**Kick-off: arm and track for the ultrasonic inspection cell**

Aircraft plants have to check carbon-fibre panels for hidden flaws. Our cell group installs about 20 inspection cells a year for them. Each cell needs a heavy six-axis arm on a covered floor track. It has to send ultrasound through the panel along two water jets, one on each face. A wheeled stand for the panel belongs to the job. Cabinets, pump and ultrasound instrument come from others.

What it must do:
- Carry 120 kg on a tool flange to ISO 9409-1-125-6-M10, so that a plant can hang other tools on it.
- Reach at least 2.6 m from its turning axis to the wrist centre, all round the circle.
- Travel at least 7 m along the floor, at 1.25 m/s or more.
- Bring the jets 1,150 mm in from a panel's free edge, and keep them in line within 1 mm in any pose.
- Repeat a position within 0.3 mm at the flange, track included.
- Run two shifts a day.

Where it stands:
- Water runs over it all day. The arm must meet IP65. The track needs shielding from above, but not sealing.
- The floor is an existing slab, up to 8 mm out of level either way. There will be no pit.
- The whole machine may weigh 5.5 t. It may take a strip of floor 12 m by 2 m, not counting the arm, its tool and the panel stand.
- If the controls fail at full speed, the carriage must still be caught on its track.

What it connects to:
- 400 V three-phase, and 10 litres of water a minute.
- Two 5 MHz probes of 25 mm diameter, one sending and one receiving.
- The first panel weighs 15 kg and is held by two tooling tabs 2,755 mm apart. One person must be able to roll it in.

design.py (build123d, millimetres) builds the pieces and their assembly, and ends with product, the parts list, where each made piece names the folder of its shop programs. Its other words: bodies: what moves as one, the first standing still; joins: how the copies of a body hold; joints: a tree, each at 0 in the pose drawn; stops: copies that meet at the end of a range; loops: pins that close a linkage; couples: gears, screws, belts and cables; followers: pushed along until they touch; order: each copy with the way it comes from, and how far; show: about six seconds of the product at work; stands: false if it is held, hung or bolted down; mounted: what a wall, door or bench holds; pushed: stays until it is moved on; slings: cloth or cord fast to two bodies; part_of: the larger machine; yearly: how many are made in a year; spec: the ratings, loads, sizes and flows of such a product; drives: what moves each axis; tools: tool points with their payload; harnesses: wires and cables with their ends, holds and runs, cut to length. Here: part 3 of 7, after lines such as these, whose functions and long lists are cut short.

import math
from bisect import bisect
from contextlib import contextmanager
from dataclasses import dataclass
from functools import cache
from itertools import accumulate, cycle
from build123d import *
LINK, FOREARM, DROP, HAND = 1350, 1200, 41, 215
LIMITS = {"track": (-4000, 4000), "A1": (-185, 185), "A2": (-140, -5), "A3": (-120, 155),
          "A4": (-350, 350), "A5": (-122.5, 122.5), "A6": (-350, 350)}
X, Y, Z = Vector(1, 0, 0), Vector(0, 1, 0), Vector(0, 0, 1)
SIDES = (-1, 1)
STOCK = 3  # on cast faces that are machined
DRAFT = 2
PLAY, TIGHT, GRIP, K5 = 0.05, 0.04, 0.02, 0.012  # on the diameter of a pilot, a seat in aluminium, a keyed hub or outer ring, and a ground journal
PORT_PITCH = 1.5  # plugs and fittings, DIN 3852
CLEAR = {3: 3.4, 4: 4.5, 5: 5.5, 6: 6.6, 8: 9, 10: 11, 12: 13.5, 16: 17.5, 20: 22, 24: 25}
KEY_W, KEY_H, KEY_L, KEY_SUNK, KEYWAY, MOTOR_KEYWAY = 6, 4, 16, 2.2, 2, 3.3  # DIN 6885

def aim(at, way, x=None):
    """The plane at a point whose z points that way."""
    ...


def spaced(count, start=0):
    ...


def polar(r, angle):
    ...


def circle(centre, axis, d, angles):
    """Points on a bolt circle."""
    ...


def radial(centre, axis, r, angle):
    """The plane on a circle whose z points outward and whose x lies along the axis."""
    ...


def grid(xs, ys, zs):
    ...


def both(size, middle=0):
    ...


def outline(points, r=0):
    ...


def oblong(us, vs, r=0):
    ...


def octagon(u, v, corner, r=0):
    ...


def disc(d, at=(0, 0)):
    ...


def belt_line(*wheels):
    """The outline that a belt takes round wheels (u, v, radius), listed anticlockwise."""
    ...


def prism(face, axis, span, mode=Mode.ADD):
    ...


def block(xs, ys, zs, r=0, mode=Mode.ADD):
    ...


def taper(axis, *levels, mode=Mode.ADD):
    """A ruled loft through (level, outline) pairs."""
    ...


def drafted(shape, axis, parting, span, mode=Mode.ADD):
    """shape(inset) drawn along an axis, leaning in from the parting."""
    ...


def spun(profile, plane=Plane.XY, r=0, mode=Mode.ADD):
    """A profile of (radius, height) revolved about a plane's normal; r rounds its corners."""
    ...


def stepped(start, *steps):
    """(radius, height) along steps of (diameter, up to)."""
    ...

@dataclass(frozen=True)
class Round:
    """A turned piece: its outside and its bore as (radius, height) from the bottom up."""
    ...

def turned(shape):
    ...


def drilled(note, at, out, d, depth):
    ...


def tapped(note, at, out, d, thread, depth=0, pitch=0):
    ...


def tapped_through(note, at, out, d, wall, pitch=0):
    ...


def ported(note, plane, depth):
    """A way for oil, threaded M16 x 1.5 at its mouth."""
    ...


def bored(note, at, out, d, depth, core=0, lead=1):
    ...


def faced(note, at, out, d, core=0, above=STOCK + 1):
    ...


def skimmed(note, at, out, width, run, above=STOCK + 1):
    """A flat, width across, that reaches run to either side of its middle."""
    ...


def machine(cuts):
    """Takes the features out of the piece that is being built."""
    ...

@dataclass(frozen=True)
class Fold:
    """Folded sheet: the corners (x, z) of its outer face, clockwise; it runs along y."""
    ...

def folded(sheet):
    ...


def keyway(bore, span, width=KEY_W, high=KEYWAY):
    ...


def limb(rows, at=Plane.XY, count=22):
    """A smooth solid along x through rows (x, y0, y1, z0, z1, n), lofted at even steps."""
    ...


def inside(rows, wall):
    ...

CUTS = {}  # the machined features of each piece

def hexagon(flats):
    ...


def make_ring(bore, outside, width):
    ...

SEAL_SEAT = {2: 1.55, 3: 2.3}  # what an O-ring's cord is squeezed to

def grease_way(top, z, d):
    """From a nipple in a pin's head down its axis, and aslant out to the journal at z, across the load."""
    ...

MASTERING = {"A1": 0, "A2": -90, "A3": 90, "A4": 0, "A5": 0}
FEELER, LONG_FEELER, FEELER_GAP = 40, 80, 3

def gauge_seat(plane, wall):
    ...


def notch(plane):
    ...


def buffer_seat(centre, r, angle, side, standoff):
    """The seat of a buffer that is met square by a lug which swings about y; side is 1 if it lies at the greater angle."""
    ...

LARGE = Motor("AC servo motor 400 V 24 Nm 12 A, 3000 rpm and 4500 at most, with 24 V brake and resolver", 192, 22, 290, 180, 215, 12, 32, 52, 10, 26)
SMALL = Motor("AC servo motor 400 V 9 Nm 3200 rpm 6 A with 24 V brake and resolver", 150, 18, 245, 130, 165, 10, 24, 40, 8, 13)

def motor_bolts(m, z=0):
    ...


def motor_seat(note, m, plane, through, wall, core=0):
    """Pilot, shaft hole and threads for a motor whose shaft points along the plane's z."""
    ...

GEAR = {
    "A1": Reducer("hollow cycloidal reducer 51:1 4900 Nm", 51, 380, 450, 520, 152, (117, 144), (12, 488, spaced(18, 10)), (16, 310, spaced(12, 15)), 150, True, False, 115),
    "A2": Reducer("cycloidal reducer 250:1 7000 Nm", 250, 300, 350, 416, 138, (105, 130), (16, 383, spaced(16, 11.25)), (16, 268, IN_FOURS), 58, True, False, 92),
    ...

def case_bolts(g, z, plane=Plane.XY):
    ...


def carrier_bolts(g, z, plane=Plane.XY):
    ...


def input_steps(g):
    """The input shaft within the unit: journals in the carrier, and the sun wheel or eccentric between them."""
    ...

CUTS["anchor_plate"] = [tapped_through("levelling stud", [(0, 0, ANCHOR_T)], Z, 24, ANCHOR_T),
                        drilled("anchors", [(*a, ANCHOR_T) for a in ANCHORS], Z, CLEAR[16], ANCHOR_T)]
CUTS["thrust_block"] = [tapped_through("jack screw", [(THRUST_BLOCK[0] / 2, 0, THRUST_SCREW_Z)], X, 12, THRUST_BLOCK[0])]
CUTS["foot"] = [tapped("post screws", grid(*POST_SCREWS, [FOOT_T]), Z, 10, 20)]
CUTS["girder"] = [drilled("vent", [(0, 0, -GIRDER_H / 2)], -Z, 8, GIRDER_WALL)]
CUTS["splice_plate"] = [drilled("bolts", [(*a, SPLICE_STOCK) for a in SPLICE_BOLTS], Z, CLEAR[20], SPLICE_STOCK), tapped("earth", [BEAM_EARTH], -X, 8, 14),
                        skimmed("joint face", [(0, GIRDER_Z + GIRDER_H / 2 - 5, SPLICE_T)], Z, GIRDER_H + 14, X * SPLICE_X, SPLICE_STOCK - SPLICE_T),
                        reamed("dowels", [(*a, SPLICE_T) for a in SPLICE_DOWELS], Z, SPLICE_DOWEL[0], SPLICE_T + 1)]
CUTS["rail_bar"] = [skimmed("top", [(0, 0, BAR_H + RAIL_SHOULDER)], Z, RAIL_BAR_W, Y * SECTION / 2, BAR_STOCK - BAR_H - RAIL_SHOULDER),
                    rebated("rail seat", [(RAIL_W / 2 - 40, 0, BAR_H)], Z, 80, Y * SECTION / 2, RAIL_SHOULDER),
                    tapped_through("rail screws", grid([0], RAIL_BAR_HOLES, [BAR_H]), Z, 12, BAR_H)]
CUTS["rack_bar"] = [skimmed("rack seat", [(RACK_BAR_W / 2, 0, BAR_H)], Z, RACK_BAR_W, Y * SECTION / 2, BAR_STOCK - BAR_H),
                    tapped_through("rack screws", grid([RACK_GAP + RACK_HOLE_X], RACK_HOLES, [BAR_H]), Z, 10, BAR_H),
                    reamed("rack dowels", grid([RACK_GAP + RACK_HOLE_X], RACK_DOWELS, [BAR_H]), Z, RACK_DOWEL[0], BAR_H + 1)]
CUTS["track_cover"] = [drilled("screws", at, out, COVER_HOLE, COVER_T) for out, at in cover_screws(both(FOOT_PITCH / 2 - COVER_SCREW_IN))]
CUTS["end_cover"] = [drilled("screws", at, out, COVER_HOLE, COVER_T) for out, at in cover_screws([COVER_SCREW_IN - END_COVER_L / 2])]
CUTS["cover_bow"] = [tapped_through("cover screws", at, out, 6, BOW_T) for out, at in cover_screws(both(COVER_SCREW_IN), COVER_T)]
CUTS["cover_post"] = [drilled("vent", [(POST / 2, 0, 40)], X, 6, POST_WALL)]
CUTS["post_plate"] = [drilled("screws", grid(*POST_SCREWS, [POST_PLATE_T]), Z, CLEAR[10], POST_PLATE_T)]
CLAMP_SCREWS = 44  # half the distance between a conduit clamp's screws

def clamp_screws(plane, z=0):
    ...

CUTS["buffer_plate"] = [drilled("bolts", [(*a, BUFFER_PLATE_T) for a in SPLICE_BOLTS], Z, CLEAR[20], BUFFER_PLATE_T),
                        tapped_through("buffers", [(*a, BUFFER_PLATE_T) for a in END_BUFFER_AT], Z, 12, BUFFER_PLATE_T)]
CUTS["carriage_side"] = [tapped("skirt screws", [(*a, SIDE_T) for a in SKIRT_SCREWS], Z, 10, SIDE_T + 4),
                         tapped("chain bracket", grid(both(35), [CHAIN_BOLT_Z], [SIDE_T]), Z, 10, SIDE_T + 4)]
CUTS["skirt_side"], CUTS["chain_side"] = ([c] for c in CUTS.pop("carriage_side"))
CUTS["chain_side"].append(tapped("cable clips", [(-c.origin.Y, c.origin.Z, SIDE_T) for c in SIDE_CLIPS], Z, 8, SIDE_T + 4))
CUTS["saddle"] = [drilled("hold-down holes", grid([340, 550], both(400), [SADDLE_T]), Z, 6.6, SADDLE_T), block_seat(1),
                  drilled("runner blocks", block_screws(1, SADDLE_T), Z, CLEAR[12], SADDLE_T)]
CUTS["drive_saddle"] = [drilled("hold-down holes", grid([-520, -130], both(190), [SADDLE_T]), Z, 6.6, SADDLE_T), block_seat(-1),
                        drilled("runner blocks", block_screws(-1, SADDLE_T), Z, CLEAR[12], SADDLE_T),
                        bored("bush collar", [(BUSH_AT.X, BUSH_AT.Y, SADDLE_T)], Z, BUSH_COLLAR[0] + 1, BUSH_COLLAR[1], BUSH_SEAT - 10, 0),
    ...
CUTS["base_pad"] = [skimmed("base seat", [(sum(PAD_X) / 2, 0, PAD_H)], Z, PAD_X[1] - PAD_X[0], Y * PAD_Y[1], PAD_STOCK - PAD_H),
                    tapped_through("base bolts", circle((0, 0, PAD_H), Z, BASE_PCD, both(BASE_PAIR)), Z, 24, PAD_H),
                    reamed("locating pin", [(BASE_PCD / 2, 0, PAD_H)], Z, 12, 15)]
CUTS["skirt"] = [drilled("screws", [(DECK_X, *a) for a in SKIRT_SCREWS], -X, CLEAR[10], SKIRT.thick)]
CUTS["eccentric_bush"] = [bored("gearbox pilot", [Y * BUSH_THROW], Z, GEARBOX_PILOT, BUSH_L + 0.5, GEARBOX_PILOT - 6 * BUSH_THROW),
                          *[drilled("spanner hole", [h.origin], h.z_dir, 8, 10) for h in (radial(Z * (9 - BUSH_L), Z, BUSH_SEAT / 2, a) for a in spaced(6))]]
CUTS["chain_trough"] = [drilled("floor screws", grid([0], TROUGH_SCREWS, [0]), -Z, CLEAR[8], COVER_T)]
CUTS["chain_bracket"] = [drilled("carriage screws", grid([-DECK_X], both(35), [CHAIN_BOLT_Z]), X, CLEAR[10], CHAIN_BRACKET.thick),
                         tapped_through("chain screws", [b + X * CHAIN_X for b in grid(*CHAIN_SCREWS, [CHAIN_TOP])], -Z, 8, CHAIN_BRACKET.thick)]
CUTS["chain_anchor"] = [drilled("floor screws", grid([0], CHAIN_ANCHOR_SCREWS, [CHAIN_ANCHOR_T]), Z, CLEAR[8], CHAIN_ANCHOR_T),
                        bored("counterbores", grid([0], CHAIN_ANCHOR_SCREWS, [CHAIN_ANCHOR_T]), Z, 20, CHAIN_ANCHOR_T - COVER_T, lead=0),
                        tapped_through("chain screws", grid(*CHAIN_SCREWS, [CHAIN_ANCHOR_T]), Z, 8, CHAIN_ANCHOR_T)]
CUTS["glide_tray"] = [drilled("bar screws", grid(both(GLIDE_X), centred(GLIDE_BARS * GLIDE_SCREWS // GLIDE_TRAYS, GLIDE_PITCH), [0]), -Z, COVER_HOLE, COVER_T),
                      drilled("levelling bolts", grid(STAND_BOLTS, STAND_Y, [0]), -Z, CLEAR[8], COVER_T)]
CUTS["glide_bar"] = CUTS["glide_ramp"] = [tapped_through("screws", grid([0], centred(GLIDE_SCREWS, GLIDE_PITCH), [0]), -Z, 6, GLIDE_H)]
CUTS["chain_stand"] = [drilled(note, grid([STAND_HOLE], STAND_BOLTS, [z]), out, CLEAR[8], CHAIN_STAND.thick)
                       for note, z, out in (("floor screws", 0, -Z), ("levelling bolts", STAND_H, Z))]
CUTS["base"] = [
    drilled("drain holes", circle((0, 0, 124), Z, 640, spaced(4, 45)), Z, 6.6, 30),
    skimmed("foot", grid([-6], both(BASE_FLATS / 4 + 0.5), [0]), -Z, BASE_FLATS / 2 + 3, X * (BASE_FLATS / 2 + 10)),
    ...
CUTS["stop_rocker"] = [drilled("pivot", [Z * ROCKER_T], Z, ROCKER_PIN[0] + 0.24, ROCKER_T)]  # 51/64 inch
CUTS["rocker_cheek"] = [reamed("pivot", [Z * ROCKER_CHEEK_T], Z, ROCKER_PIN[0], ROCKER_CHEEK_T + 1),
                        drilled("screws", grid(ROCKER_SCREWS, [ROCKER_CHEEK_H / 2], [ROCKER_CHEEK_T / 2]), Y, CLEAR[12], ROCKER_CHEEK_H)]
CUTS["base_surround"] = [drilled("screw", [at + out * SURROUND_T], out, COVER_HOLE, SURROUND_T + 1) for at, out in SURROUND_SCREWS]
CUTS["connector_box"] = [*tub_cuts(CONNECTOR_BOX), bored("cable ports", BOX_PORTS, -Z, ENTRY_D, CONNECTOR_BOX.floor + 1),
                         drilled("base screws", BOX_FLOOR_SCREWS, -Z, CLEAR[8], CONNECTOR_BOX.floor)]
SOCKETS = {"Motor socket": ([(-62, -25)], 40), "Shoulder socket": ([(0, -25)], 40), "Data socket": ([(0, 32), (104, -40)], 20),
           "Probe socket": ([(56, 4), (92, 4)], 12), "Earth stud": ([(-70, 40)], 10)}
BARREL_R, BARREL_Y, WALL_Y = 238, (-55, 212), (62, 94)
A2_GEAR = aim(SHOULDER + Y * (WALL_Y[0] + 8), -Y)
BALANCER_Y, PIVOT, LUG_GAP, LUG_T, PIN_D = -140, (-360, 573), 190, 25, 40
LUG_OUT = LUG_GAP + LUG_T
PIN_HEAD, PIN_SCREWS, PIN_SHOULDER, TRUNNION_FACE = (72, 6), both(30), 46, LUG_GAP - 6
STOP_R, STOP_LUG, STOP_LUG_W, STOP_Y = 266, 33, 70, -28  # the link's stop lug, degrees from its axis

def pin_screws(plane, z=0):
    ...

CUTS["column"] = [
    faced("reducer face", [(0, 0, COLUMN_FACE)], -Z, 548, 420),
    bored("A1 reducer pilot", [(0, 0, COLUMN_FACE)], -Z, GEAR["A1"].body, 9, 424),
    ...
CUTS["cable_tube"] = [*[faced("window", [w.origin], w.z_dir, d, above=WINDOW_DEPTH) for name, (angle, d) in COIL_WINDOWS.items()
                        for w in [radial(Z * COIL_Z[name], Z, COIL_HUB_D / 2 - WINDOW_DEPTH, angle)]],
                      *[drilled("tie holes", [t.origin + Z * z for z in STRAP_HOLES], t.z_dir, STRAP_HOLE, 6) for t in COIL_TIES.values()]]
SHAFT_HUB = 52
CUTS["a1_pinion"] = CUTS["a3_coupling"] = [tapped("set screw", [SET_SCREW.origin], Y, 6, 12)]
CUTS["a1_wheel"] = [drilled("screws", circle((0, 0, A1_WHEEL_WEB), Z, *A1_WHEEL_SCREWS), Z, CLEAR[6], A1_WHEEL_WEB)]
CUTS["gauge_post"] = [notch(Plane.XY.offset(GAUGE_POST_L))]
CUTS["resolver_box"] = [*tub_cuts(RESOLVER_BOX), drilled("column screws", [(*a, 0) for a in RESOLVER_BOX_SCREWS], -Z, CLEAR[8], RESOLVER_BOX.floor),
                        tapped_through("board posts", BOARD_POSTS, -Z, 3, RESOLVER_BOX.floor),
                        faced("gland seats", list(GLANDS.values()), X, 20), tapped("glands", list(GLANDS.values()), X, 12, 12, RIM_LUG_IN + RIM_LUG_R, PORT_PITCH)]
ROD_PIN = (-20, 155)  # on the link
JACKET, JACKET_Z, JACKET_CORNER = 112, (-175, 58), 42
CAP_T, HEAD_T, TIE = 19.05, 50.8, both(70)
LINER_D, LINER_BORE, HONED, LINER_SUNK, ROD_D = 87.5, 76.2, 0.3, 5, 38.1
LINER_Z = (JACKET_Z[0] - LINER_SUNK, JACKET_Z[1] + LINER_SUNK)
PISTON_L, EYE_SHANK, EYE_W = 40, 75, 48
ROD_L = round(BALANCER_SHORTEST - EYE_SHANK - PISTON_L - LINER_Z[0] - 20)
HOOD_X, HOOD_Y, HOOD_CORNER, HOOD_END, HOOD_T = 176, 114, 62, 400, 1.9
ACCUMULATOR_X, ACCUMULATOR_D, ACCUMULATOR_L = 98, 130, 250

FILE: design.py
OIL_WAY_Z, LINER_SEAL, ROD_SEAL = 18, (78, 3), (38, 3)
BUSH_GROOVE = -15  # the grease groove of a trunnion's bush, from its collar

CUTS["balancer_housing"] = [
    *[skimmed("end", [(0, 0, z)], Z * s, 2 * JACKET + 6, X * (JACKET + 3)) for z, s in zip(JACKET_Z, SIDES)],
    *[c for s in SIDES for c in (faced("trunnion face", [X * s * TRUNNION_FACE], X * s, 86), bored("bush seat", [X * s * TRUNNION_FACE], X * s, PIN_D + 6, 36))]]


@cache
def balancer_housing_casting():
    with BuildPart() as p:
        lean = (JACKET - JACKET_CORNER) * math.tan(math.radians(DRAFT))
        half = [(JACKET - JACKET_CORNER, -JACKET), (JACKET - lean, JACKET_CORNER - JACKET), (JACKET, 0), (JACKET - lean, JACKET - JACKET_CORNER), (JACKET - JACKET_CORNER, JACKET)]
        prism(outline(half + [(-x, -y) for x, y in half], 25), Z, (JACKET_Z[0] - STOCK, JACKET_Z[1] + STOCK))
        for side in SIDES:
            spun([(0, 90), (46, 90), (36, TRUNNION_FACE + STOCK), (0, TRUNNION_FACE + STOCK)], aim((0, 0, 0), X * side))
        prism(octagon(JACKET - 12, JACKET - 10, JACKET_CORNER - 5, 20), Z, (JACKET_Z[0] - 10, JACKET_Z[1] + 10), Mode.SUBTRACT)
    return p.part


def make_balancer_housing():
    with BuildPart() as p:
        add(balancer_housing_casting())
        machine(CUTS["balancer_housing"])
    return p.part


# Four jack screws in the cap hold the liner's faced end down on its O-ring, whatever the housing's length
LINER_FLOAT, JACK_SCREWS = 0.5, ((LINER_D + LINER_BORE) / 2 + 0.5, spaced(4, 45))
CUTS["balancer_cap"] = [drilled("vents", [(x, 0, CAP_T) for x in both(75)] + [(0, 0, CAP_T)], Z, 5, CAP_T),
                        drilled("tie bolts", grid(TIE, TIE, [CAP_T]), Z, CLEAR[16], CAP_T),
                        bored("liner seat", [(0, 0, CAP_T)], Z, LINER_D + 0.1, LINER_SUNK),
                        tapped_through("jack screws", circle((0, 0, 0), Z, *JACK_SCREWS), -Z, 8, CAP_T)]


def make_balancer_cap():
    with BuildPart() as p:
        prism(octagon(JACKET, JACKET, JACKET_CORNER, 25), Z, (0, CAP_T))
        machine(CUTS["balancer_cap"])
    return p.part


HEAD_X, HEAD_Y = HOOD_X - HOOD_T - 7, HOOD_Y - HOOD_T
HOOD_SCREWS = both(45)
# On the head's upper, inner chamfer: a self-sealing coupling through which the oil is bled, charged and let down, and a gauge.
# On the lower one a safety valve blows off downward at 150 bar. Every port has a milled seat, DIN 3852, which is masked from paint
PORT_SEAT, ACCUMULATOR_SEAT, GLAND_SEAT = (28, 2), (50, 1), (52, 22)  # diameter, depth


def head_port(side, along):
    out = (X + Y * side).normalized()
    return aim(Vector(HEAD_X - HOOD_CORNER / 2, side * (HEAD_Y - HOOD_CORNER / 2), OIL_WAY_Z) + out.cross(Z) * side * along - out * PORT_SEAT[1], out)


FILL_PORT, GAUGE_PORT, RELIEF_PORT = head_port(1, -18), head_port(1, 18), head_port(-1, 0)
ACCUMULATORS = grid(both(ACCUMULATOR_X), [0], [HEAD_T - ACCUMULATOR_SEAT[1]])
CUTS["balancer_head"] = [
    drilled("hold-down holes", grid(both(150), both(25), [HEAD_T]), Z, 6.6, HEAD_T),
    bored("liner seat", [(0, 0, 0)], -Z, LINER_D + 0.1, LINER_SUNK),
    bored("O-ring seat", [(0, 0, LINER_SUNK)], -Z, LINER_SEAL[0] + 2 * LINER_SEAL[1], SEAL_SEAT[3], lead=0),
    bored("oil room", [(0, 0, LINER_SUNK + SEAL_SEAT[3])], -Z, 70, 18 - SEAL_SEAT[3]),
    bored("gland seat", [(0, 0, LINER_SUNK + 18)], -Z, *GLAND_SEAT),
    bored("rod passage", [(0, 0, LINER_SUNK + 40)], -Z, ROD_D + 2, HEAD_T - LINER_SUNK - 39.5, lead=0),
    tapped("tie bolts", grid(TIE, TIE, [0]), -Z, 16, 32),
    *[tapped("oil way", [(s * HEAD_X, 0, OIL_WAY_Z)], X * s, 16, 15, HEAD_X - 32, PORT_PITCH) for s in SIDES],
    *[faced("port seat", [g.origin], g.z_dir, PORT_SEAT[0]) for g in (FILL_PORT, GAUGE_PORT, RELIEF_PORT)],
    ported("fill coupling", FILL_PORT, 126),
    ported("pressure gauge", GAUGE_PORT, 90),
    ported("safety valve", RELIEF_PORT, 110),
    faced("accumulator seats", ACCUMULATORS, Z, ACCUMULATOR_SEAT[0], above=2),
    tapped("accumulators", ACCUMULATORS, Z, 20, 21, ACCUMULATORS[0].Z - OIL_WAY_Z - 2, PORT_PITCH),
    *[tapped("hood screws", grid(HOOD_SCREWS, [s * HEAD_Y], [HEAD_T / 2]), Y * s, 6, 13) for s in SIDES]]


def make_balancer_head():
    with BuildPart() as p:
        prism(octagon(HEAD_X, HEAD_Y, HOOD_CORNER, 8), Z, (0, HEAD_T))
        machine(CUTS["balancer_head"])
    return p.part


LINER_R, LINER_FROM = (LINER_BORE + HONED) / 2, LINER_Z[0] + LINER_FLOAT
SEAL_LEAD = (1.2, 4.5)  # a 15 degree lead-in for the seals
LINER = Round(stepped(LINER_FROM, (LINER_D, LINER_Z[1])), [(LINER_R + SEAL_LEAD[0], LINER_FROM), (LINER_R, LINER_FROM + SEAL_LEAD[1]), (LINER_R, LINER_Z[1])], 0.3)


def make_liner():
    with BuildPart() as p:
        turned(LINER)
    return p.part


PISTON_GROOVE = (66, 14, 26)  # diameter, from, to
PISTON = Round(stepped(0, (LINER_BORE + HONED - 0.1, PISTON_L), (54, PISTON_L + 6)), stepped(0, (32, 21), (20.5, PISTON_L), (ROD_D + 2 * SEAL_SEAT[3], PISTON_L + 6)), 1)
CUTS["piston_rod"] = [tapped("piston screw", [(0, 0, 0)], -Z, 20, 36), tapped("eye", [(0, 0, ROD_L)], Z, 24, 45)]


def make_piston():
    with BuildPart() as p:
        turned(PISTON)
        prism(disc(90) - disc(PISTON_GROOVE[0]), Z, PISTON_GROOVE[1:], Mode.SUBTRACT)
    return p.part


def make_piston_rod():
    with BuildPart() as p:
        spun([(0, 0), (ROD_D / 2, 0), (ROD_D / 2, ROD_L - SEAL_LEAD[1]), (ROD_D / 2 - SEAL_LEAD[0], ROD_L), (0, ROD_L)])
        machine(CUTS["piston_rod"])
    return p.part


def make_rod_gland():  # pressed in, its bore closes by 0.035 and leaves the rod 0.065
    return make_ring(ROD_D + 0.1, GLAND_SEAT[0] + TIGHT, GLAND_SEAT[1])


def make_rod_eye():
    with BuildPart() as p:
        turned(Round(stepped(-EYE_SHANK - 38, (24, -EYE_SHANK), (42, -30))))
        prism(Rot(0, 0, 30) * hexagon(46), Z, (-EYE_SHANK, 14 - EYE_SHANK))
        spun([(0, -EYE_W / 2), (28, -EYE_W / 2), (28, -22), (46, -22), (50, -18), (50, 18), (46, 22), (28, 22), (28, EYE_W / 2), (0, EYE_W / 2)], aim((0, 0, 0), X))
        prism(disc(PIN_D), X, both(40), Mode.SUBTRACT)
        prism(disc(PIN_D + 2), X, both(2), Mode.SUBTRACT)  # its bearing's grease groove
    return p.part


def make_accumulator():
    with BuildPart() as p:
        prism(disc(ACCUMULATOR_D), Z, (20, ACCUMULATOR_L + 20))
        fillet(p.edges().filter_by(GeomType.CIRCLE), 50)
        prism(hexagon(41), Z, (0, 24))
        prism(disc(20), Z, (-18, 0))
        prism(disc(10), Z, (-18, 40), Mode.SUBTRACT)
    return p.part


HOOD = Fold([(-HOOD_X, 0.5), (-HOOD_X, HOOD_Y - HOOD_CORNER), (HOOD_CORNER - HOOD_X, HOOD_Y), (HOOD_X - HOOD_CORNER, HOOD_Y), (HOOD_X, HOOD_Y - HOOD_CORNER), (HOOD_X, 0.5)],
            HOOD_T, 3, HOOD_END - JACKET_Z[1])
HOODS = [aim(Z * (JACKET_Z[1] + HOOD.length / 2), Y * s, X * -s) for s in SIDES]
HOOD_STANDOFF = (HOOD_X + HOOD_Y - HEAD_X - HEAD_Y) / math.sqrt(2) + PORT_SEAT[1]


def hood_cuts(side, *ports):
    holes = [HOODS[side > 0].to_local_coords(g.offset(HOOD_STANDOFF).origin + Z * JACKET_Z[1]) for g in ports]
    return [drilled("screws", grid(HOOD_SCREWS, [(HEAD_T - HOOD.length) / 2], [HOOD_Y]), Z, CLEAR[6], HOOD_T),
            drilled("ports", holes, (Z - X * side).normalized(), PORT_SEAT[0], HOOD_T)]


CUTS["balancer_hood"], CUTS["upper_hood"] = hood_cuts(-1, RELIEF_PORT), hood_cuts(1, FILL_PORT, GAUGE_PORT)


def make_balancer_hood():
    with BuildPart() as p:
        folded(HOOD)
        machine(CUTS["balancer_hood"])
    return p.part


def make_upper_hood():
    with BuildPart() as p:
        folded(HOOD)
        machine(CUTS["upper_hood"])
    return p.part


def make_fill_coupling():
    with BuildPart() as p:
        turned(Round(stepped(-12, (16, 18), (20, 36))))
        prism(hexagon(22), Z, (0, 12))
        prism(disc(3), Z, (-12, 18), Mode.SUBTRACT)
    return p.part


def make_pressure_gauge():
    with BuildPart() as p:
        turned(Round(stepped(-12, (16, 16), (42, 38)), edge=1))
        prism(hexagon(22), Z, (0, 13))
        prism(disc(36), Z, (36, 38), Mode.SUBTRACT)
        prism(disc(3), Z, (-12, 18), Mode.SUBTRACT)
    return p.part


def make_safety_valve():
    with BuildPart() as p:
        turned(Round(stepped(-12, (16, 0), (20, 36), (12, 40))))
        prism(hexagon(22), Z, (0, 20))
        prism(disc(5), Z, (-12, 30), Mode.SUBTRACT)
        prism(disc(4, (0, 27)), X, both(11), Mode.SUBTRACT)
        prism(disc(6), Z, (16, 20))  # its poppet
    return p.part


def make_trunnion_bush():
    with BuildPart() as p:
        turned(Round(stepped(-32, (PIN_D + 6, 0), (PIN_D + 20, 2)), stepped(-32, (PIN_D, 2)), 0.4))
        prism(disc(PIN_D + 2), Z, both(2, BUSH_GROOVE), Mode.SUBTRACT)
    return p.part


# The pins' shoulders take the bushes' thrust, so the lugs' cast inner faces touch nothing
TRUNNION_PIN = Round(stepped(TRUNNION_FACE - LUG_OUT - 30, (PIN_D - PLAY, TRUNNION_FACE - LUG_OUT + 2.25), (PIN_SHOULDER - PLAY, 0), PIN_HEAD))
PIN_HOLES = drilled("screws", pin_screws(Plane.XY, PIN_HEAD[1]), Z, CLEAR[6], PIN_HEAD[1])
CUTS["trunnion_pin"] = [PIN_HOLES, *grease_way(PIN_HEAD[1], TRUNNION_FACE - LUG_OUT + BUSH_GROOVE, PIN_D)]


def make_trunnion_pin():
    with BuildPart() as p:
        turned(TRUNNION_PIN)
        machine(CUTS["trunnion_pin"])
    return p.part


# ---------------------------------------------------------------- link arm
LINK_WALL = 14
LINK_ROWS = [(-90, -228, -78, -180, 180, 4), (0, -292, -74, -202, 202, 4), (100, -364, -80, -198, 198, 3.6), (230, -424, -112, -182, 182, 3.4),
             (400, -440, -158, -166, 166, 3.4), (700, -388, -162, -138, 138, 3.4), (1000, -352, -160, -130, 130, 3.4),
             (1200, -326, -160, -138, 138, 3.8), (1370, -292, -162, -144, 144, 4.5)]
LINK_ROOM = [(-100, -205, -118, -150, 150, 4), (0, -276, -118, -186, 186, 4), (100, -347, -118, -184, 184, 3.6), *inside(LINK_ROWS[3:8], LINK_WALL)]
HUB_R, HUB_Y = 215, (-105, A2_GEAR.origin.Y - GEAR["A2"].flange_z[1])
# The rod's pin is held at both ends, in the beak and in a boss of the hub; a bridge under the eye ties the two together
CLEVIS_Y = both(EYE_W / 2 + 2, BALANCER_Y)
BEAK_Y, BEAK_R, PIN_TIP, BRIDGE_T = (-232, CLEVIS_Y[0]), 56, 32, 22
SLOT_FLOOR = [(-200, 60), (30, 85), (330, 300)]
BEAK = aim((ROD_PIN[0], BEAK_Y[0], ROD_PIN[1]), -Y)
A3_GEAR = aim((0, -160, 0), Y)  # on the forearm
ELBOW_R, ELBOW_Y, ELBOW_FLOOR = 152, (-302, A3_GEAR.origin.Y + 8), -184
A2_ON_LINK, A3_ON_LINK = aim(Y * A2_GEAR.origin.Y, -Y), aim(A3_GEAR.origin + X * LINK, Y)
LINK_CLAMPS = {"low": aim((165, -414, -25), -Y), "high": aim((1085, -352, -45), -Y)}
LINK_HOLDERS = {"mouth": aim((330, -288, -150), Z), "window": aim((900, -262, 108), -Z)}
STOP_LUG_TOP = BARREL_R + 6 + FEELER_GAP + FEELER
GAUGE_A2 = radial(Y * STOP_Y, Y, STOP_LUG_TOP, STOP_LUG)
ELBOW_STOP_R, ELBOW_LUG_W, ELBOW_LUG_Y, GAUGE_A3_R = 207, 50, -113, 222  # the lug that meets A3's buffers
CUTS["link_arm"] = [
    faced("shoulder face", [Y * HUB_Y[1]], Y, 2 * HUB_R + 8, 300),
    bored("A2 reducer pilot", [Y * HUB_Y[1]], Y, GEAR["A2"].body, 12.2, 300),
    tapped("A2 reducer screws", case_bolts(GEAR["A2"], GEAR["A2"].flange_z[1], A2_ON_LINK), Y, 16, 28),
    faced("elbow face", [(LINK, ELBOW_Y[1], 0)], Y, 2 * ELBOW_R + 16),
    bored("A3 reducer pilot", [(LINK, ELBOW_Y[1], 0)], Y, GEAR["A3"].carrier, 8),
    faced("screw seat", [(LINK, ELBOW_FLOOR, 0)], -Y, 202),
    drilled("A3 reducer screws", carrier_bolts(GEAR["A3"], 0, A3_ON_LINK), Y, CLEAR[12], 26),
    bored("rod pin seat", [BEAK.origin], -Y, PIN_D, BEAK_Y[1] - BEAK_Y[0] + 1),
    bored("pin tip seat, roughed", [(ROD_PIN[0], HUB_Y[1] - 12.2, ROD_PIN[1])], Y, PIN_TIP - 0.5, HUB_Y[1] - CLEVIS_Y[1] - 11, lead=0),
    bored("pin tip relief", [(ROD_PIN[0], HUB_Y[1] - 12.2, ROD_PIN[1])], Y, PIN_TIP + 2, 17, lead=0),
    bored("pin tip seat, in line", [(ROD_PIN[0], CLEVIS_Y[1], ROD_PIN[1])], -Y, PIN_TIP, 25.5, PIN_TIP - 0.5, 0),
    tapped("pin screws", pin_screws(BEAK), -Y, 6, 13),
    *[skimmed("clamp pad", [c.origin], -Y, 50, Z * 70) for c in LINK_CLAMPS.values()],
    *[tapped("clamp screws", clamp_screws(c), -Y, 8, 14) for c in LINK_CLAMPS.values()],
    *[tapped_through("conduit holder", [h.origin - h.z_dir * 25], -h.z_dir, 10, 25) for h in LINK_HOLDERS.values()],
    *gauge_seat(GAUGE_A2, FEELER + 1),
    notch(aim((LINK - GAUGE_A3_R, ELBOW_LUG_Y, 0), Y))]


@cache
def link_arm_casting():
    about_a3 = aim((LINK, 0, 0), Y)
    with BuildPart() as p:
        add(limb(LINK_ROWS))
        for c in LINK_CLAMPS.values():
            taper(Y, *[(c.origin.Y + dy, oblong(both(22 + s, c.origin.X), both(60 + s, c.origin.Z), 14)) for dy, s in ((-STOCK, 0), (45, 8))])
        add(limb(LINK_ROOM), mode=Mode.SUBTRACT)
        for boss in LINK_HOLDERS.values():
            spun([(0, -16), (22, -16), (19, 0), (0, 0)], boss)
        # the mouth at the shoulder, the slot for the rod's eye, and the cable window at the elbow
        prism(outline([(-300, -300), (48, -300), (36, 20), (-45, 105), (-30, 300), (-300, 300)], 40), Y, (-500, -50), Mode.SUBTRACT)
        prism(belt_line((*ROD_PIN, BEAK_R - 2), (125, 130, 54)), Y, BEAK_Y)
        taper(Y, (-322, disc(44, (105, 112))), *[(y, disc(2 * BEAK_R, ROD_PIN)) for y in (BEAK_Y[0] - 25, BEAK_Y[1])])
        prism(outline([(-40, 78 - BRIDGE_T), (40, 85 - BRIDGE_T), (160, 132), (122, 160), (-40, 130)], 8), Y, (BEAK_Y[1] - 45, HUB_Y[0] + 3))
        prism(outline([*SLOT_FLOOR, (-200, 300)], 20), Y, (BEAK_Y[1], HUB_Y[0]), Mode.SUBTRACT)
        prism(disc(PIN_HEAD[0] + 6, ROD_PIN), Y, (-400, BEAK_Y[0]), Mode.SUBTRACT)
        spun([(0, 0), (42, 0), (50, 20), (0, 20)], aim((ROD_PIN[0], CLEVIS_Y[1], ROD_PIN[1]), Y))
        prism(belt_line((1170, 45, 42), (1050, 62, 36)), Y, (-420, -270), Mode.SUBTRACT)
        # shoulder hub with its stop lug
        spun([(0, HUB_Y[0] + 8), (130, HUB_Y[0] + 8), (160, HUB_Y[0]), (HUB_R - 2, HUB_Y[0]), (HUB_R, HUB_Y[1] + STOCK), (164, HUB_Y[1] + STOCK),
              (156, HUB_Y[1] - 18), (0, HUB_Y[1] - 18)], aim((0, 0, 0), Y), 3)
        lug = Rot(0, 0, STOP_LUG)
        root = [(HUB_R - 25, STOP_LUG_W / 2 + 25), (BARREL_R + 4, STOP_LUG_W / 2), (STOP_LUG_TOP, STOP_LUG_W / 2)]
        prism(lug * outline(root + [(r, -w) for r, w in root[::-1]], 5), Y, (HUB_Y[0] + 2, HUB_Y[1] - 1))
        prism(lug * oblong((STOP_LUG_TOP - FEELER, STOP_LUG_TOP), both(STOP_LUG_W / 2), 5), Y, (HUB_Y[1] - 1, STOP_Y + 22))
        # elbow hub with its stop lug
        prism(oblong((LINK - GAUGE_A3_R - 12, LINK - ELBOW_STOP_R + 26), both(ELBOW_LUG_W / 2), 5), Y, (-170, ELBOW_LUG_Y))
        prism(oblong((LINK - GAUGE_A3_R - 30, LINK - 135), both(ELBOW_LUG_W), 12), Y, (-186, -163))
        spun([(0, ELBOW_Y[0]), (ELBOW_R - 24, ELBOW_Y[0]), (ELBOW_R - 4, ELBOW_Y[0] + 50), (ELBOW_R, ELBOW_Y[1] + STOCK), (0, ELBOW_Y[1] + STOCK)], about_a3, 3)
        spun([(0, -360), (122, -360), (114, ELBOW_Y[0]), (128, ELBOW_Y[0] + 55), (128, ELBOW_FLOOR - STOCK), (0, ELBOW_FLOOR - STOCK)], about_a3, 12, Mode.SUBTRACT)
    return p.part


def make_link_arm():
    with BuildPart() as p:
        add(link_arm_casting())
        machine(CUTS["link_arm"])
    return p.part


ROD_PIN_SHAPE = Round(stepped(BEAK_Y[0] - CLEVIS_Y[1] - 35, (PIN_TIP - PLAY, BEAK_Y[0] - CLEVIS_Y[1] + 2), (PIN_D - PLAY, 0), PIN_HEAD), edge=1)
CUTS["rod_pin"] = [PIN_HOLES, *grease_way(PIN_HEAD[1], BEAK_Y[0] - BALANCER_Y, PIN_D)]


def make_rod_pin():
    with BuildPart() as p:
        turned(ROD_PIN_SHAPE)
        machine(CUTS["rod_pin"])
    return p.part


CLAMP_FOOT, CLAMP_BORES = 10, {"main": 56, "dress": 64}


def clamp_height(bore):
    return bore / 2 + 12


def conduit_ring(bore):
    spun([(0, -18), (bore / 2 + 2, -18), (bore / 2 + 5, -14), (bore / 2 + 5, 14), (bore / 2 + 2, 18), (0, 18)], aim((0, 0, clamp_height(bore)), X))
    prism(disc(bore, (0, clamp_height(bore))), X, both(20), Mode.SUBTRACT)


def make_conduit_holder():
    with BuildPart() as p:
        turned(Round(stepped(-15, (10, 0), (26, 14))))
        conduit_ring(CLAMP_BORES["main"])
    return p.part


def make_conduit_clamp(bore):
    with BuildPart() as p:
        block(both(18), both(CLAMP_SCREWS + 11), (0, CLAMP_FOOT), 6)
        block(both(14), both(22), (0, clamp_height(bore)))
        conduit_ring(bore)
        machine([drilled("screws", clamp_screws(Plane.XY, CLAMP_FOOT), Z, CLEAR[8], CLAMP_FOOT)])
    return p.part


SWIVEL = aim((0, 0, 75), (X + Z).normalized())


def make_swivel_clamp():
    with BuildPart() as p:
        block(both(18), both(CLAMP_SCREWS + 11), (0, CLAMP_FOOT), 6)
        for s in SIDES:
            block(both(11), both(4, s * 24), (0, SWIVEL.origin.Z + 8), 2)
        spun([(17, -12), (23, -12), (25, 0), (23, 12), (17, 12)], SWIVEL)
        machine([drilled("screws", clamp_screws(Plane.XY, CLAMP_FOOT), Z, CLEAR[8], CLAMP_FOOT)])
    return p.part


# ---------------------------------------------------------------- forearm
TAIL, MOTOR_PITCH, FOREARM_WALL = -240, 160, 11
WRIST_BACK = -350  # the wrist housing's rear face, from the wrist centre
A4_GEAR = aim((FOREARM + WRIST_BACK + 5, 0, -DROP), -X)
NOSE = A4_GEAR.origin.X - GEAR["A4"].flange_z[1]
# (x, bottom, top, left, right, fullness): the parting is the arm's middle plane
FOREARM_ROWS = [(TAIL - STOCK, -282, 200, -90, 90, 7), (-150, -262, 176, -96, 96, 6), (0, -204, 146, -102, 102, 4), (180, -180, 112, -106, 106, 3),
                (400, -156, 76, -108, 108, 2.2), (600, -147, 65, -106, 106, 2.05), (720, -157, 75, -116, 116, 2.05), (NOSE + STOCK, -161, 79, -120, 120, 2.05)]
FOREARM_ROOM = [(TAIL + 26, -264, 181, -81, 81, 6.6), *inside(FOREARM_ROWS[1:6], FOREARM_WALL), (700, -141, 59, -100, 100, 2.05),
                (765, -124, 42, -83, 83, 2), (NOSE + 20, -124, 42, -83, 83, 2)]
A3_FACE = A3_GEAR.origin.Y + GEAR["A3"].flange_z[1]
A3_FLOOR = A3_GEAR.origin.Y + GEAR["A3"].length + 3
A3_MOTOR = aim((0, 121, 0), -Y, Z)
FOOT_STOCK = 11  # on the elbow face, which the casting first lies on
# Each belt's pulley runs in a carrier with two bearings. The carrier slides 2 mm either way on the forearm to tension the belt,
# which is plucked through the middle motor's opening; then it is screwed fast and takes its motor
CARRIER_T, CARRIER_SNOUT, CARRIER_FLOOR, CARRIER_SCREWS, BELT_SHIFT = 24, (80, 70), 9, (104, spaced(4, 45)), 2
CARRIER_OPENING, PULLEY_BEARING, CLAMP_WASHER = CARRIER_SNOUT[0] + 3 * BELT_SHIFT, (45, 68, 12), (8.4, 20, 2)
WRIST_MOTORS = {a: aim((TAIL - CARRIER_T * abs(k), 0, -DROP + k * MOTOR_PITCH), X, x) for a, k, x in (("A4", -1, -Z), ("A6", 0, -Z), ("A5", 1, Y))}
PULLEY_CARRIERS = {a: WRIST_MOTORS[a].offset(CARRIER_T) for a in ("A4", "A5")}
BULKHEAD = (-116, -94)
# The rear bearing goes in after the wrist, through the middle motor's opening, under a sleeve that presses on both its rings.
# Three sunk screws with large washers hold its outer ring to the shoulder
REAR_BEARING, REAR_BEARING_X, PULLEY_NOSE = (44.45, 76.2, 14.3), BULKHEAD[0] + 2, 6
RETAINERS = circle((REAR_BEARING_X, 0, -DROP), X, 89, spaced(3))
# The wall and seal close the A4 reducer's room. The seal runs on a sleeve, so the shaft and its keyseat pass 5 mm clear of the lip
A4_WALL, A4_SEAL = (724, 740), (55, 72, 8)
# Fill and drain plugs of A3 and A4, and how deep each is drilled
PLUGS_A3 = [(radial(Y * (A3_FLOOR - 3), Y, r, a), r - 115) for r, a in ((172, 55), (210, 295))]
PLUGS_A4 = [(radial((A4_WALL[1] + 13, 0, -DROP), X, 122, a), 42) for a in (60, 270)]
ELBOW_BUFFER, ELBOW_STOP_T, ELBOW_STOP_W = (40, 30, 10, 14), 44.45, 44.45
ELBOW_STOPS = [buffer_seat(Y * (A3_FACE - ELBOW_STOP_T / 2), ELBOW_STOP_R, 180 + a, s, ELBOW_LUG_W / 2 + ELBOW_BUFFER[1]) for a, s in zip(LIMITS["A3"], SIDES)]
ELBOW_STOP = aim(Y * A3_FACE, -Y, radial((0, 0, 0), Y, 1, sum(LIMITS["A3"]) / 2).z_dir)
ELBOW_STOP_X = 192
ELBOW_STOP_SCREWS = grid([ELBOW_STOP_X], both(36), [0])
GAUGE_A3 = aim(radial(Y * (ELBOW_LUG_Y + FEELER_GAP + FEELER), Y, GAUGE_A3_R, 180 + MASTERING["A3"]).origin, Y)
GAUGE_A4_R, GAUGE_A4_A = 128, -73
GAUGE_A4_AT = Vector(0, *polar(GAUGE_A4_R, GAUGE_A4_A))
TRAY_Z, TRAY_T, TRAY_POSTS = 205, 9.53, (20, 255)
TRAY_SCREWS = grid(TRAY_POSTS, both(20), [TRAY_Z])

CUTS["forearm"] = [
    faced("A3 motor face", [A3_MOTOR.origin], Y, 270, 80),
    *motor_seat("A3", LARGE, A3_MOTOR, 0, 0, 80),
    faced("elbow face", [Y * A3_FACE], -Y, 334, 230, FOOT_STOCK + 1),
    bored("A3 reducer pilot", [Y * A3_FACE], -Y, GEAR["A3"].body, A3_FLOOR - A3_FACE, 236),
    faced("reducer room floor", [Y * A3_FLOOR], -Y, 250),
    bored("seal seat", [Y * A3_FLOOR], -Y, 62, 8),
    bored("input shaft passage", [Y * (A3_FLOOR + 8)], -Y, 44, 12, lead=0),
    tapped("A3 reducer screws", case_bolts(GEAR["A3"], GEAR["A3"].flange_z[1], A3_GEAR), -Y, 12, 28),
    skimmed("motor face", [(TAIL, 0, -DROP)], -X, 190, Z * 248),
    *motor_seat("A6", SMALL, WRIST_MOTORS["A6"], 0, 0, 110),
    bored("carrier openings", [c.origin for c in PULLEY_CARRIERS.values()], -X, CARRIER_OPENING, 28, CARRIER_OPENING - 2 * STOCK - 2, 0),
    tapped("carrier screws", [b for c in PULLEY_CARRIERS.values() for b in circle(c.origin, X, *CARRIER_SCREWS)], -X, 8, 20),
    bored("rear bearing seat", [(BULKHEAD[0], 0, -DROP)], -X, REAR_BEARING[1] - TIGHT, REAR_BEARING_X + REAR_BEARING[2] - BULKHEAD[0], 60, 0),
    faced("retainer seats", RETAINERS, -X, 20),
    tapped("retainer screws", RETAINERS, -X, 6, 12),
    faced("nose", [(NOSE, 0, -DROP)], X, 2 * GAUGE_A4_R + 28, 160),
    bored("A4 reducer pilot", [(NOSE, 0, -DROP)], X, GEAR["A4"].body, 30, 160),
    tapped("A4 reducer screws", case_bolts(GEAR["A4"], GEAR["A4"].flange_z[1], A4_GEAR), X, 10, 23),
    bored("A4 seal seat", [(A4_WALL[1], 0, -DROP)], X, A4_SEAL[1], 10, 58),
    notch(aim(GAUGE_A4_AT + (NOSE, 0, -DROP), X)),
    faced("stop pads", [ELBOW_STOP.from_local_coords(b) for b in ELBOW_STOP_SCREWS], -Y, 66),
    tapped("stop screws", [ELBOW_STOP.from_local_coords(b) for b in ELBOW_STOP_SCREWS], -Y, 16, 34),
    *gauge_seat(GAUGE_A3, FEELER + 1),
    *[ported("oil plug", *g) for g in PLUGS_A3 + PLUGS_A4],
    tapped("tray screws", TRAY_SCREWS, Z, 8, 18)]


@cache
def forearm_skin():
    about_a3 = aim((0, 0, 0), Y)
    with BuildPart() as p:
        add(limb(FOREARM_ROWS, Plane.XZ))
        spun([(0, A3_FACE - FOOT_STOCK), (157, A3_FACE - FOOT_STOCK), (162, 0), (128, A3_MOTOR.origin.Y + STOCK), (0, A3_MOTOR.origin.Y + STOCK)], about_a3)
        for x in TRAY_POSTS:
            block(both(16, x), both(34), (40, TRAY_Z), 8)
        prism(belt_line((0, -GAUGE_A3_R, 16), (0, -150, 24)), Y, (A3_FACE + 1, GAUGE_A3.origin.Y))
        prism(Pos(0, -DROP) * Rot(0, 0, GAUGE_A4_A) * belt_line((GAUGE_A4_R, 0, 10), (100, 0, 16)), X, (NOSE - 20, NOSE + STOCK))
        for g, _ in PLUGS_A4:
            spun([(0, -14), (19, -14), (15, 0), (0, 0)], g)
    return p.part


@cache
def forearm_room():
    about_a3 = aim((0, 0, 0), Y)
    with BuildPart() as p:
        add(limb(FOREARM_ROOM, Plane.XZ))
        spun([(0, -130), (156, -130), (156, -72), (138, -60), (136, A3_FLOOR + 17), (0, A3_FLOOR + 17)], about_a3, 4, Mode.SUBTRACT)
        spun([(0, 91), (122, 91), (126, 130), (0, 130)], about_a3, mode=Mode.SUBTRACT)
        block(BULKHEAD, both(120), both(62, -DROP), mode=Mode.SUBTRACT)
        prism(disc(64, (0, -DROP)), X, (BULKHEAD[0] - 5, BULKHEAD[1] + 5))
        for a, m in WRIST_MOTORS.items():
            prism(disc(CARRIER_OPENING - 2 * STOCK if a in PULLEY_CARRIERS else 116, (0, m.origin.Z)), X, (TAIL - 20, TAIL + 40))
        prism(disc(220, (0, -DROP)) - disc(62, (0, -DROP)), X, A4_WALL, Mode.SUBTRACT)
        spun([(0, 70), (44, 70), (44, 140), (0, 140)], about_a3)
    return p.part


@cache
def forearm_casting():
    with BuildPart() as p:
        add(forearm_skin())
        add(forearm_room(), mode=Mode.SUBTRACT)
        for g, depth in PLUGS_A3:
            extrude(g * disc(30), 12 - depth)
        for b in ELBOW_STOP_SCREWS:
            spun([(0, -48), (22, -48), (30, -20), (28, STOCK), (0, STOCK)], aim(ELBOW_STOP.from_local_coords(b), -Y))
        spun([(0, -125), (123, -125), (120, A3_FLOOR - STOCK), (0, A3_FLOOR - STOCK)], aim((0, 0, 0), Y), mode=Mode.SUBTRACT)
    return p.part


def make_forearm():
    with BuildPart() as p:
        add(forearm_casting())
        machine(CUTS["forearm"])
    return p.part


ELBOW_STOP_SEATS = [(ELBOW_STOP.to_local_coords(s.origin), ELBOW_STOP.to_local_coords(ELBOW_STOP.origin + s.z_dir)) for s in ELBOW_STOPS]
ELBOW_STOP_GRIP = 27
CUTS["elbow_stop"] = [drilled("screws", [b + Z * ELBOW_STOP_T for b in ELBOW_STOP_SCREWS], Z, CLEAR[16], ELBOW_STOP_T),
                      bored("counterbores", [b + Z * ELBOW_STOP_T for b in ELBOW_STOP_SCREWS], Z, 26, ELBOW_STOP_T - ELBOW_STOP_GRIP, lead=0),
                      *[tapped("buffer", [at], out, 10, 16) for at, out in ELBOW_STOP_SEATS]]


def make_elbow_stop():  # square bar with mitred ends
    with BuildPart() as p:
        block(both(ELBOW_STOP_W / 2, ELBOW_STOP_X), both(130), (0, ELBOW_STOP_T))
        for at, out in ELBOW_STOP_SEATS:
            split(bisect_by=aim(at, out), keep=Keep.BOTTOM)
        machine(CUTS["elbow_stop"])
    return p.part


PULLEY_BEARINGS_Z = (-CARRIER_FLOOR, CARRIER_SNOUT[1] - PULLEY_BEARING[2])
PULLEY_CARRIER = Round(stepped(-CARRIER_T, (SMALL.pcd + 23, 0), CARRIER_SNOUT),
                       stepped(-CARRIER_T, (SMALL.pilot, -CARRIER_FLOOR), (PULLEY_BEARING[1] - TIGHT, PULLEY_BEARING[2] - CARRIER_FLOOR),
                               (62, PULLEY_BEARINGS_Z[1]), (PULLEY_BEARING[1] - TIGHT, CARRIER_SNOUT[1])))
CUTS["pulley_carrier"] = [drilled("clamp screws", circle(Z * -CARRIER_FLOOR, Z, *CARRIER_SCREWS), -Z, 8 + 2 * BELT_SHIFT, CARRIER_FLOOR),
                          tapped_through("motor screws", motor_bolts(SMALL, -CARRIER_T), -Z, SMALL.screw, CARRIER_T),
                          *[skimmed("flat", [out * SMALL.side / 2 - Z * CARRIER_T / 2], out, CARRIER_T + 2, Z.cross(out) * 60, 20) for out in (X, Y, -X, -Y)]]


def make_pulley_carrier():
    with BuildPart() as p:
        turned(PULLEY_CARRIER)
        machine(CUTS["pulley_carrier"])
    return p.part


A3_SHAFT_END = A3_MOTOR.origin.Y - LARGE.reach - 2 - A3_GEAR.origin.Y
A3_COUPLING = Round(stepped(8, (SHAFT_HUB, 92)), stepped(8, (LARGE.shaft - GRIP, 92)))


def make_a3_input():
    with BuildPart() as p:
        turned(Round(stepped(3, *input_steps(GEAR["A3"])[:2], (40 - PLAY, GEAR["A3"].length + 14), (LARGE.shaft - PLAY, A3_SHAFT_END))))
        block((-19, 0), both(LARGE.key / 2), (A3_SHAFT_END - 36, A3_SHAFT_END - 2))
    return p.part


def make_a3_coupling():
    with BuildPart() as p:
        turned(A3_COUPLING)
        keyway(LARGE.shaft, (8, 92), LARGE.key, MOTOR_KEYWAY)
        machine(CUTS["a3_coupling"])
    return p.part


TRAY_TOP = TRAY_Z + TRAY_T
TRAY_CLAMPS = {"main": aim((195, -68, TRAY_TOP), Z, Vector(*polar(1, -35))), "dress": aim((470, -102, TRAY_Z), -Z, Y)}
SWIVEL_AT = aim((438, 160, TRAY_TOP), Z, Vector(*polar(1, 25)))
BREAKOUT_AT = aim((-170, -45, TRAY_TOP), Z)
VALVE_AT, VALVE_SCREWS = aim((400, -45, TRAY_TOP), Z), both(105)
# The probes' coax is coupled beside the valve block, so that the wrist's conduit can be changed alone
COUPLER_AT, COUPLER_SCREWS, COUPLERS = aim((455, 45, TRAY_TOP), Z), grid([-22], both(22), [0]), grid([0], both(14), [34])
COUPLER_BRACKET = Fold([(0, 50), (0, 0), (-34, 0)], 3.04, 4, 64)
CUTS["coupler_bracket"] = [drilled("screws", COUPLER_SCREWS, -Z, CLEAR[6], COUPLER_BRACKET.thick),
                           drilled("couplers", COUPLERS, X, SOCKETS["Probe socket"][1] + 0.4, COUPLER_BRACKET.thick)]
CUTS["cable_tray"] = [tapped_through("clamps", [(b.X, b.Y, TRAY_T) for c in (*TRAY_CLAMPS.values(), SWIVEL_AT, BREAKOUT_AT) for b in clamp_screws(c)], Z, 8, TRAY_T),
                      tapped_through("valve block", [VALVE_AT.from_local_coords((x, 0, -TRAY_Z)) for x in VALVE_SCREWS], Z, 8, TRAY_T),
                      tapped_through("coupler bracket", [COUPLER_AT.from_local_coords(b - Z * TRAY_Z) for b in COUPLER_SCREWS], Z, 6, TRAY_T)]


def make_cable_tray():
    with BuildPart() as p:
        prism(outline([(-215, -106), (125, -106), (175, -128), (532, -128), (532, 0), (462, 210), (335, 210), (130, 70), (-215, 20)], 15), Z, (0, TRAY_T))
        for b in TRAY_SCREWS:
            prism(disc(CLEAR[8], (b.X, b.Y)), Z, (0, TRAY_T), Mode.SUBTRACT)
        machine(CUTS["cable_tray"])
    return p.part


def make_coupler_bracket():
    with BuildPart() as p:
        folded(COUPLER_BRACKET)
        machine(CUTS["coupler_bracket"])
    return p.part


def make_breakout(bore):
    with BuildPart() as p:
        block(both(20), both(CLAMP_SCREWS + 11), (0, CLAMP_FOOT), 6)
        for span, top in (((-150, -45), 104), ((-45, 45), 98), ((45, 130), 104)):
            prism(oblong(both(36), (0, top), 14), X, span)
        prism(disc(bore + 5, (0, 52)), X, both(160), Mode.SUBTRACT)
        machine([drilled("screws", clamp_screws(Plane.XY, CLAMP_FOOT), Z, CLEAR[8], CLAMP_FOOT)])
    return p.part


def make_valve_block():
    with BuildPart() as p:
        block(both(118), both(30), (0, CLAMP_FOOT), 5)
        block(both(92), both(36), (CLAMP_FOOT, 62), 4)
        for x in (-62, 0, 62):
            block(both(24, x), both(28), (62, 112), 6)
            prism(disc(22, (x, 0)), Z, (112, 122))
            prism(Pos(x, 36) * hexagon(19), Y, (-48, -36))
        machine([drilled("screws", grid(VALVE_SCREWS, [0], [CLAMP_FOOT]), Z, CLEAR[8], CLAMP_FOOT)])
    return p.part


# ---------------------------------------------------------------- wrist; all under the sleeve
SPUR_MODULE, SPUR_SMALL, SPUR_LARGE, SPUR_Y = 2.5, 36, 60, (134, 150)
BEVEL_MODULE, BEVEL_TEETH, BEVEL_BACK, BEVEL_FRONT = 2.5, 26, 52, 25
A6_IDLER_X = -SPUR_MODULE * SPUR_SMALL
A6_CROSS_X = 2 * A6_IDLER_X
A5_IDLER_X = -SPUR_MODULE * SPUR_LARGE
A5_CROSS_X = A5_IDLER_X - SPUR_MODULE * (SPUR_LARGE + SPUR_SMALL) / 2
CHEEK_Y, CHEEK_FLOOR, CHEEK_RIM, WRIST_COVER_T = (92, 155), 105, 14, 4.76
CHEEK_WHEELS = ((0, 0, 113), (A5_IDLER_X, 0, 98), (A5_CROSS_X, 0, 70), (A5_IDLER_X, 0, 98))
CARTRIDGE_D, CARTRIDGE_FLANGE, CARTRIDGE_SCREWS = 75, 8, (88, spaced(4, 45))
CARTRIDGES = {"A5 cross": aim((A5_CROSS_X, 0, 0), Y), "A6 cross": aim((A6_CROSS_X, 0, 0), -Y), "A6 centre": aim((0, 0, 0), -Y)}
IDLERS = {"A5 idler": aim((A5_IDLER_X, 0, 0), Y), "A6 idler": aim((A6_IDLER_X, 0, 0), -Y)}
BEARING = (20, 47, 14)  # 6204
FRONT_BEARING, SHIM_T, SWING_BEARING, SWING_SEAL = (31.75, 79.375, 22.225), 0.76, (75, 95, 10), (75, 90, 8)
A5_GEAR = aim((0, 50, 0), Y)
A6_GEAR = aim((HAND - 20, 0, 0), -X)  # on the swing housing
A4_ON_WRIST = aim((WRIST_BACK + 5, 0, 0), -X)
IDLER_FOOT, IDLER_SCREWS, A5_BOSS_Y = (76, 8), (63, spaced(4, 45)), 80
# The gears run in oil, which passes from room to room through the cartridges; a half turn of A4 makes the fill plugs drains
PLUGS_WRIST = [aim((-95, s * 130, 110), Z) for s in SIDES]
SWING_HEAD_R, GAUGE_A5_X, WRIST_BUFFER, WRIST_STOP_R = 87, 132, (30, 15, 8, 12), 140
WRIST_STOPS = [buffer_seat((0, 0, 0), WRIST_STOP_R, a, s, SWING_HEAD_R + WRIST_BUFFER[1]) for a, s in zip(LIMITS["A5"], SIDES)]
GAUGE_A4 = aim(GAUGE_A4_AT + X * (NOSE - FOREARM + FEELER_GAP + LONG_FEELER), X)
GAUGE_A5 = aim((GAUGE_A5_X, -SWING_HEAD_R - FEELER_GAP - FEELER, 0), -Y)
HOOP_SCREWS, HOOP_WASHER = grid([WRIST_BACK], both(122), [0]), (6.4, 18, 1.6)


def cheek(inset):
    return belt_line(*[(x, z, r - inset) for x, z, r in CHEEK_WHEELS])


COVER_SCREWS = [Vector(w[:2]) + Vector(polar(w[2] - 8.5, s * a)) for w, angles in zip(CHEEK_WHEELS, ((25, 85), (97,), (140,))) for a in angles for s in SIDES]


def cartridge_screws(plane, z):
    return [plane.from_local_coords(b) for b in circle((0, 0, z), Z, *CARTRIDGE_SCREWS)]


def idler_screws(plane, z):
    return [plane.from_local_coords(b) for b in circle((0, 0, z), Z, *IDLER_SCREWS)]


def on_floor(plane):
    return [plane.origin + plane.z_dir * CHEEK_FLOOR], plane.z_dir


CUTS["wrist_housing"] = [
    *[skimmed("cover face", [(-114, s * CHEEK_Y[1], 0)], Y * s, 232, X * 230) for s in SIDES],
    *[tapped("cover screws", [(b.X, s * CHEEK_Y[1], b.Y) for b in COVER_SCREWS], Y * s, 6, 14) for s in SIDES],
    faced("A5 reducer seat", [Y * CHEEK_FLOOR], Y, GEAR["A5"].flange + 2, 140),
    bored("A5 reducer pilot", [Y * CHEEK_FLOOR], Y, GEAR["A5"].body, CHEEK_FLOOR - A5_BOSS_Y + 1, 140),
    tapped_through("A5 reducer screws", case_bolts(GEAR["A5"], GEAR["A5"].flange_z[0], A5_GEAR), Y, 8, CHEEK_FLOOR - A5_BOSS_Y),
    *[c for plane in CARTRIDGES.values() for c in (
        faced("cartridge seat", *on_floor(plane), 102, 62),
        bored("cartridge bore", *on_floor(plane), CARTRIDGE_D, 14 if plane.origin.X == 0 else 40, 62),
        tapped("cartridge screws", cartridge_screws(plane, CHEEK_FLOOR), plane.z_dir, 6, 16))],
    *[c for plane in IDLERS.values() for c in (
        faced("idler seat", *on_floor(plane), IDLER_FOOT[0] + 1),
        bored("idler pin", *on_floor(plane), BEARING[0], 14, lead=0.5),
        tapped("idler screws", idler_screws(plane, CHEEK_FLOOR), plane.z_dir, 6, 16))],
    skimmed("rear face", [(WRIST_BACK, 0, 0)], -X, 180, Y * 150),
    bored("A4 reducer pilot", [(WRIST_BACK, 0, 0)], -X, GEAR["A4"].carrier, 5, 70),
    bored("front bearing seat", [A4_ON_WRIST.origin], -X, FRONT_BEARING[1], math.ceil(FRONT_BEARING[2] + SHIM_T), 70),
    tapped("A4 reducer screws", carrier_bolts(GEAR["A4"], 0, A4_ON_WRIST), -X, 10, 26, 30),
    *[tapped("stop buffer", [s.origin], s.z_dir, 8, 13) for s in WRIST_STOPS],
    *[ported("oil plug", g, 26) for g in PLUGS_WRIST],
    *gauge_seat(GAUGE_A4, 30),
    *gauge_seat(GAUGE_A5, FEELER),
    tapped("hoop screws", HOOP_SCREWS, -X, 6, 14)]
NECK_ROWS = [(WRIST_BACK - STOCK, -86, 86, -85, 85, 2.05), (-322, -92, 92, -82, 82, 2.4), (-270, -104, 104, -60, 60, 5), (-190, -104, 104, -54, 54, 6),
             (-160, -104, 104, -49, 49, 6), (-140, -104, 104, -35, 35, 6), (-128, -104, 104, -16, 16, 6)]


@cache
def wrist_housing_casting():
    with BuildPart() as p:
        add(limb(NECK_ROWS, count=14))
        for s in SIDES:
            drafted(cheek, Y, s * CHEEK_Y[0], sorted((s * CHEEK_Y[0], s * (CHEEK_Y[1] + STOCK))))
            prism(oblong(sorted((s * 70, s * 138)), both(14), 6), X, (WRIST_BACK - STOCK, -325))
            taper(Y, (s * (CHEEK_FLOOR + STOCK), cheek(CHEEK_RIM + 2)), (s * (CHEEK_Y[1] + 5), cheek(CHEEK_RIM)), mode=Mode.SUBTRACT)
        spun([(0, A5_BOSS_Y), (96, A5_BOSS_Y), (100, CHEEK_Y[0] + 1), (0, CHEEK_Y[0] + 1)], aim((0, 0, 0), Y))
        for bosses, depth in ((WRIST_STOPS, 30), (PLUGS_WRIST, 14)):
            for boss in bosses:
                spun([(0, -depth), (18, -depth), (15, 0), (0, 0)], boss)
        prism(Rot(0, 0, GAUGE_A4_A) * (disc(24, (GAUGE_A4_R, 0)) + oblong((60, GAUGE_A4_R), both(8))), X, (WRIST_BACK + 1, GAUGE_A4.origin.X))
        prism(belt_line((GAUGE_A5_X, 0, 14), (120, 0, 18)), Y, (GAUGE_A5.origin.Y, -CHEEK_Y[0]))
        # rooms of the bevel gears
        spun([(0, WRIST_BACK - 10), (36.5, WRIST_BACK - 10), (36.5, -320), (40, -314), (40, A6_CROSS_X), (0, A6_CROSS_X)], aim((0, 0, 0), X), mode=Mode.SUBTRACT)
        for name in ("A5 cross", "A6 cross"):
            spun([(0, -88), (38.5, -88), (38.5, 68), (33, 74), (33, 120), (0, 120)], CARTRIDGES[name], 3, Mode.SUBTRACT)
        prism(disc(66), Y, (-120, -80), Mode.SUBTRACT)
        prism(disc(146), Y, (A5_BOSS_Y - 5, 120), Mode.SUBTRACT)
    return p.part


def make_wrist_housing():
    with BuildPart() as p:
        add(wrist_housing_casting())
        machine(CUTS["wrist_housing"])
    return p.part


def make_wrist_cover():
    with BuildPart() as p:
        prism(cheek(2), Z, (0, WRIST_COVER_T))
        for b in COVER_SCREWS:
            prism(disc(CLEAR[6], (b.X, b.Y)), Z, (0, WRIST_COVER_T), Mode.SUBTRACT)
    return p.part


SWING_Y, SWING_R = (-88, A5_GEAR.origin.Y + 5), 72
SWING_FACE = A6_GEAR.origin.X - GEAR["A6"].flange_z[1]
SWING_SEAL_Y = SWING_Y[0] + SWING_BEARING[2] + 1
CUTS["swing_housing"] = [
    *[faced("side", [Y * y], Y * s, 2 * SWING_R + 8, 76 * (s < 0)) for y, s in zip(SWING_Y, SIDES)],
    bored("A5 reducer pilot", [Y * SWING_Y[1]], Y, GEAR["A5"].carrier, 5),
    tapped("A5 reducer screws", carrier_bolts(GEAR["A5"], 0, A5_GEAR), Y, 10, 21),
    bored("bearing seat", [Y * SWING_Y[0]], -Y, SWING_BEARING[1] - TIGHT, SWING_BEARING[2] + 1, 76),
    bored("seal seat", [Y * SWING_SEAL_Y], -Y, SWING_SEAL[1], SWING_SEAL[2] + 1, 76, 0),
    notch(GAUGE_A5.offset(-FEELER - FEELER_GAP)),
    faced("head", [X * SWING_FACE], X, 2 * SWING_HEAD_R + 8, 110),
    bored("A6 reducer pilot", [X * SWING_FACE], X, GEAR["A6"].body, 21, 100),
    tapped("A6 reducer screws", case_bolts(GEAR["A6"], GEAR["A6"].flange_z[1], A6_GEAR), X, 8, 18)]


@cache
def swing_housing_casting():
    about_a6 = aim((0, 0, 0), X)
    with BuildPart() as p:
        spun([(0, SWING_Y[0] - STOCK), (SWING_R - 10, SWING_Y[0] - STOCK), (SWING_R - 12, 0), (SWING_R, 20), (SWING_R, SWING_Y[1] + STOCK), (0, SWING_Y[1] + STOCK)], aim((0, 0, 0), Y), 2)
        spun([(0, 20), (48, 20), (52, 84), (SWING_HEAD_R, 122), (SWING_HEAD_R, SWING_FACE + STOCK), (0, SWING_FACE + STOCK)], about_a6, 2)
        spun([(0, -100), (40, -100), (40, 38), (0, 38)], aim((0, 0, 0), Y), 3, Mode.SUBTRACT)
        spun([(0, 0), (37, 0), (37, 90), (54, 116), (56, 160), (0, 160)], about_a6, 3, Mode.SUBTRACT)
    return p.part


def make_swing_housing():
    with BuildPart() as p:
        add(swing_housing_casting())
        machine(CUTS["swing_housing"])
    return p.part


CARTRIDGE_TOP = CHEEK_FLOOR + CARTRIDGE_FLANGE
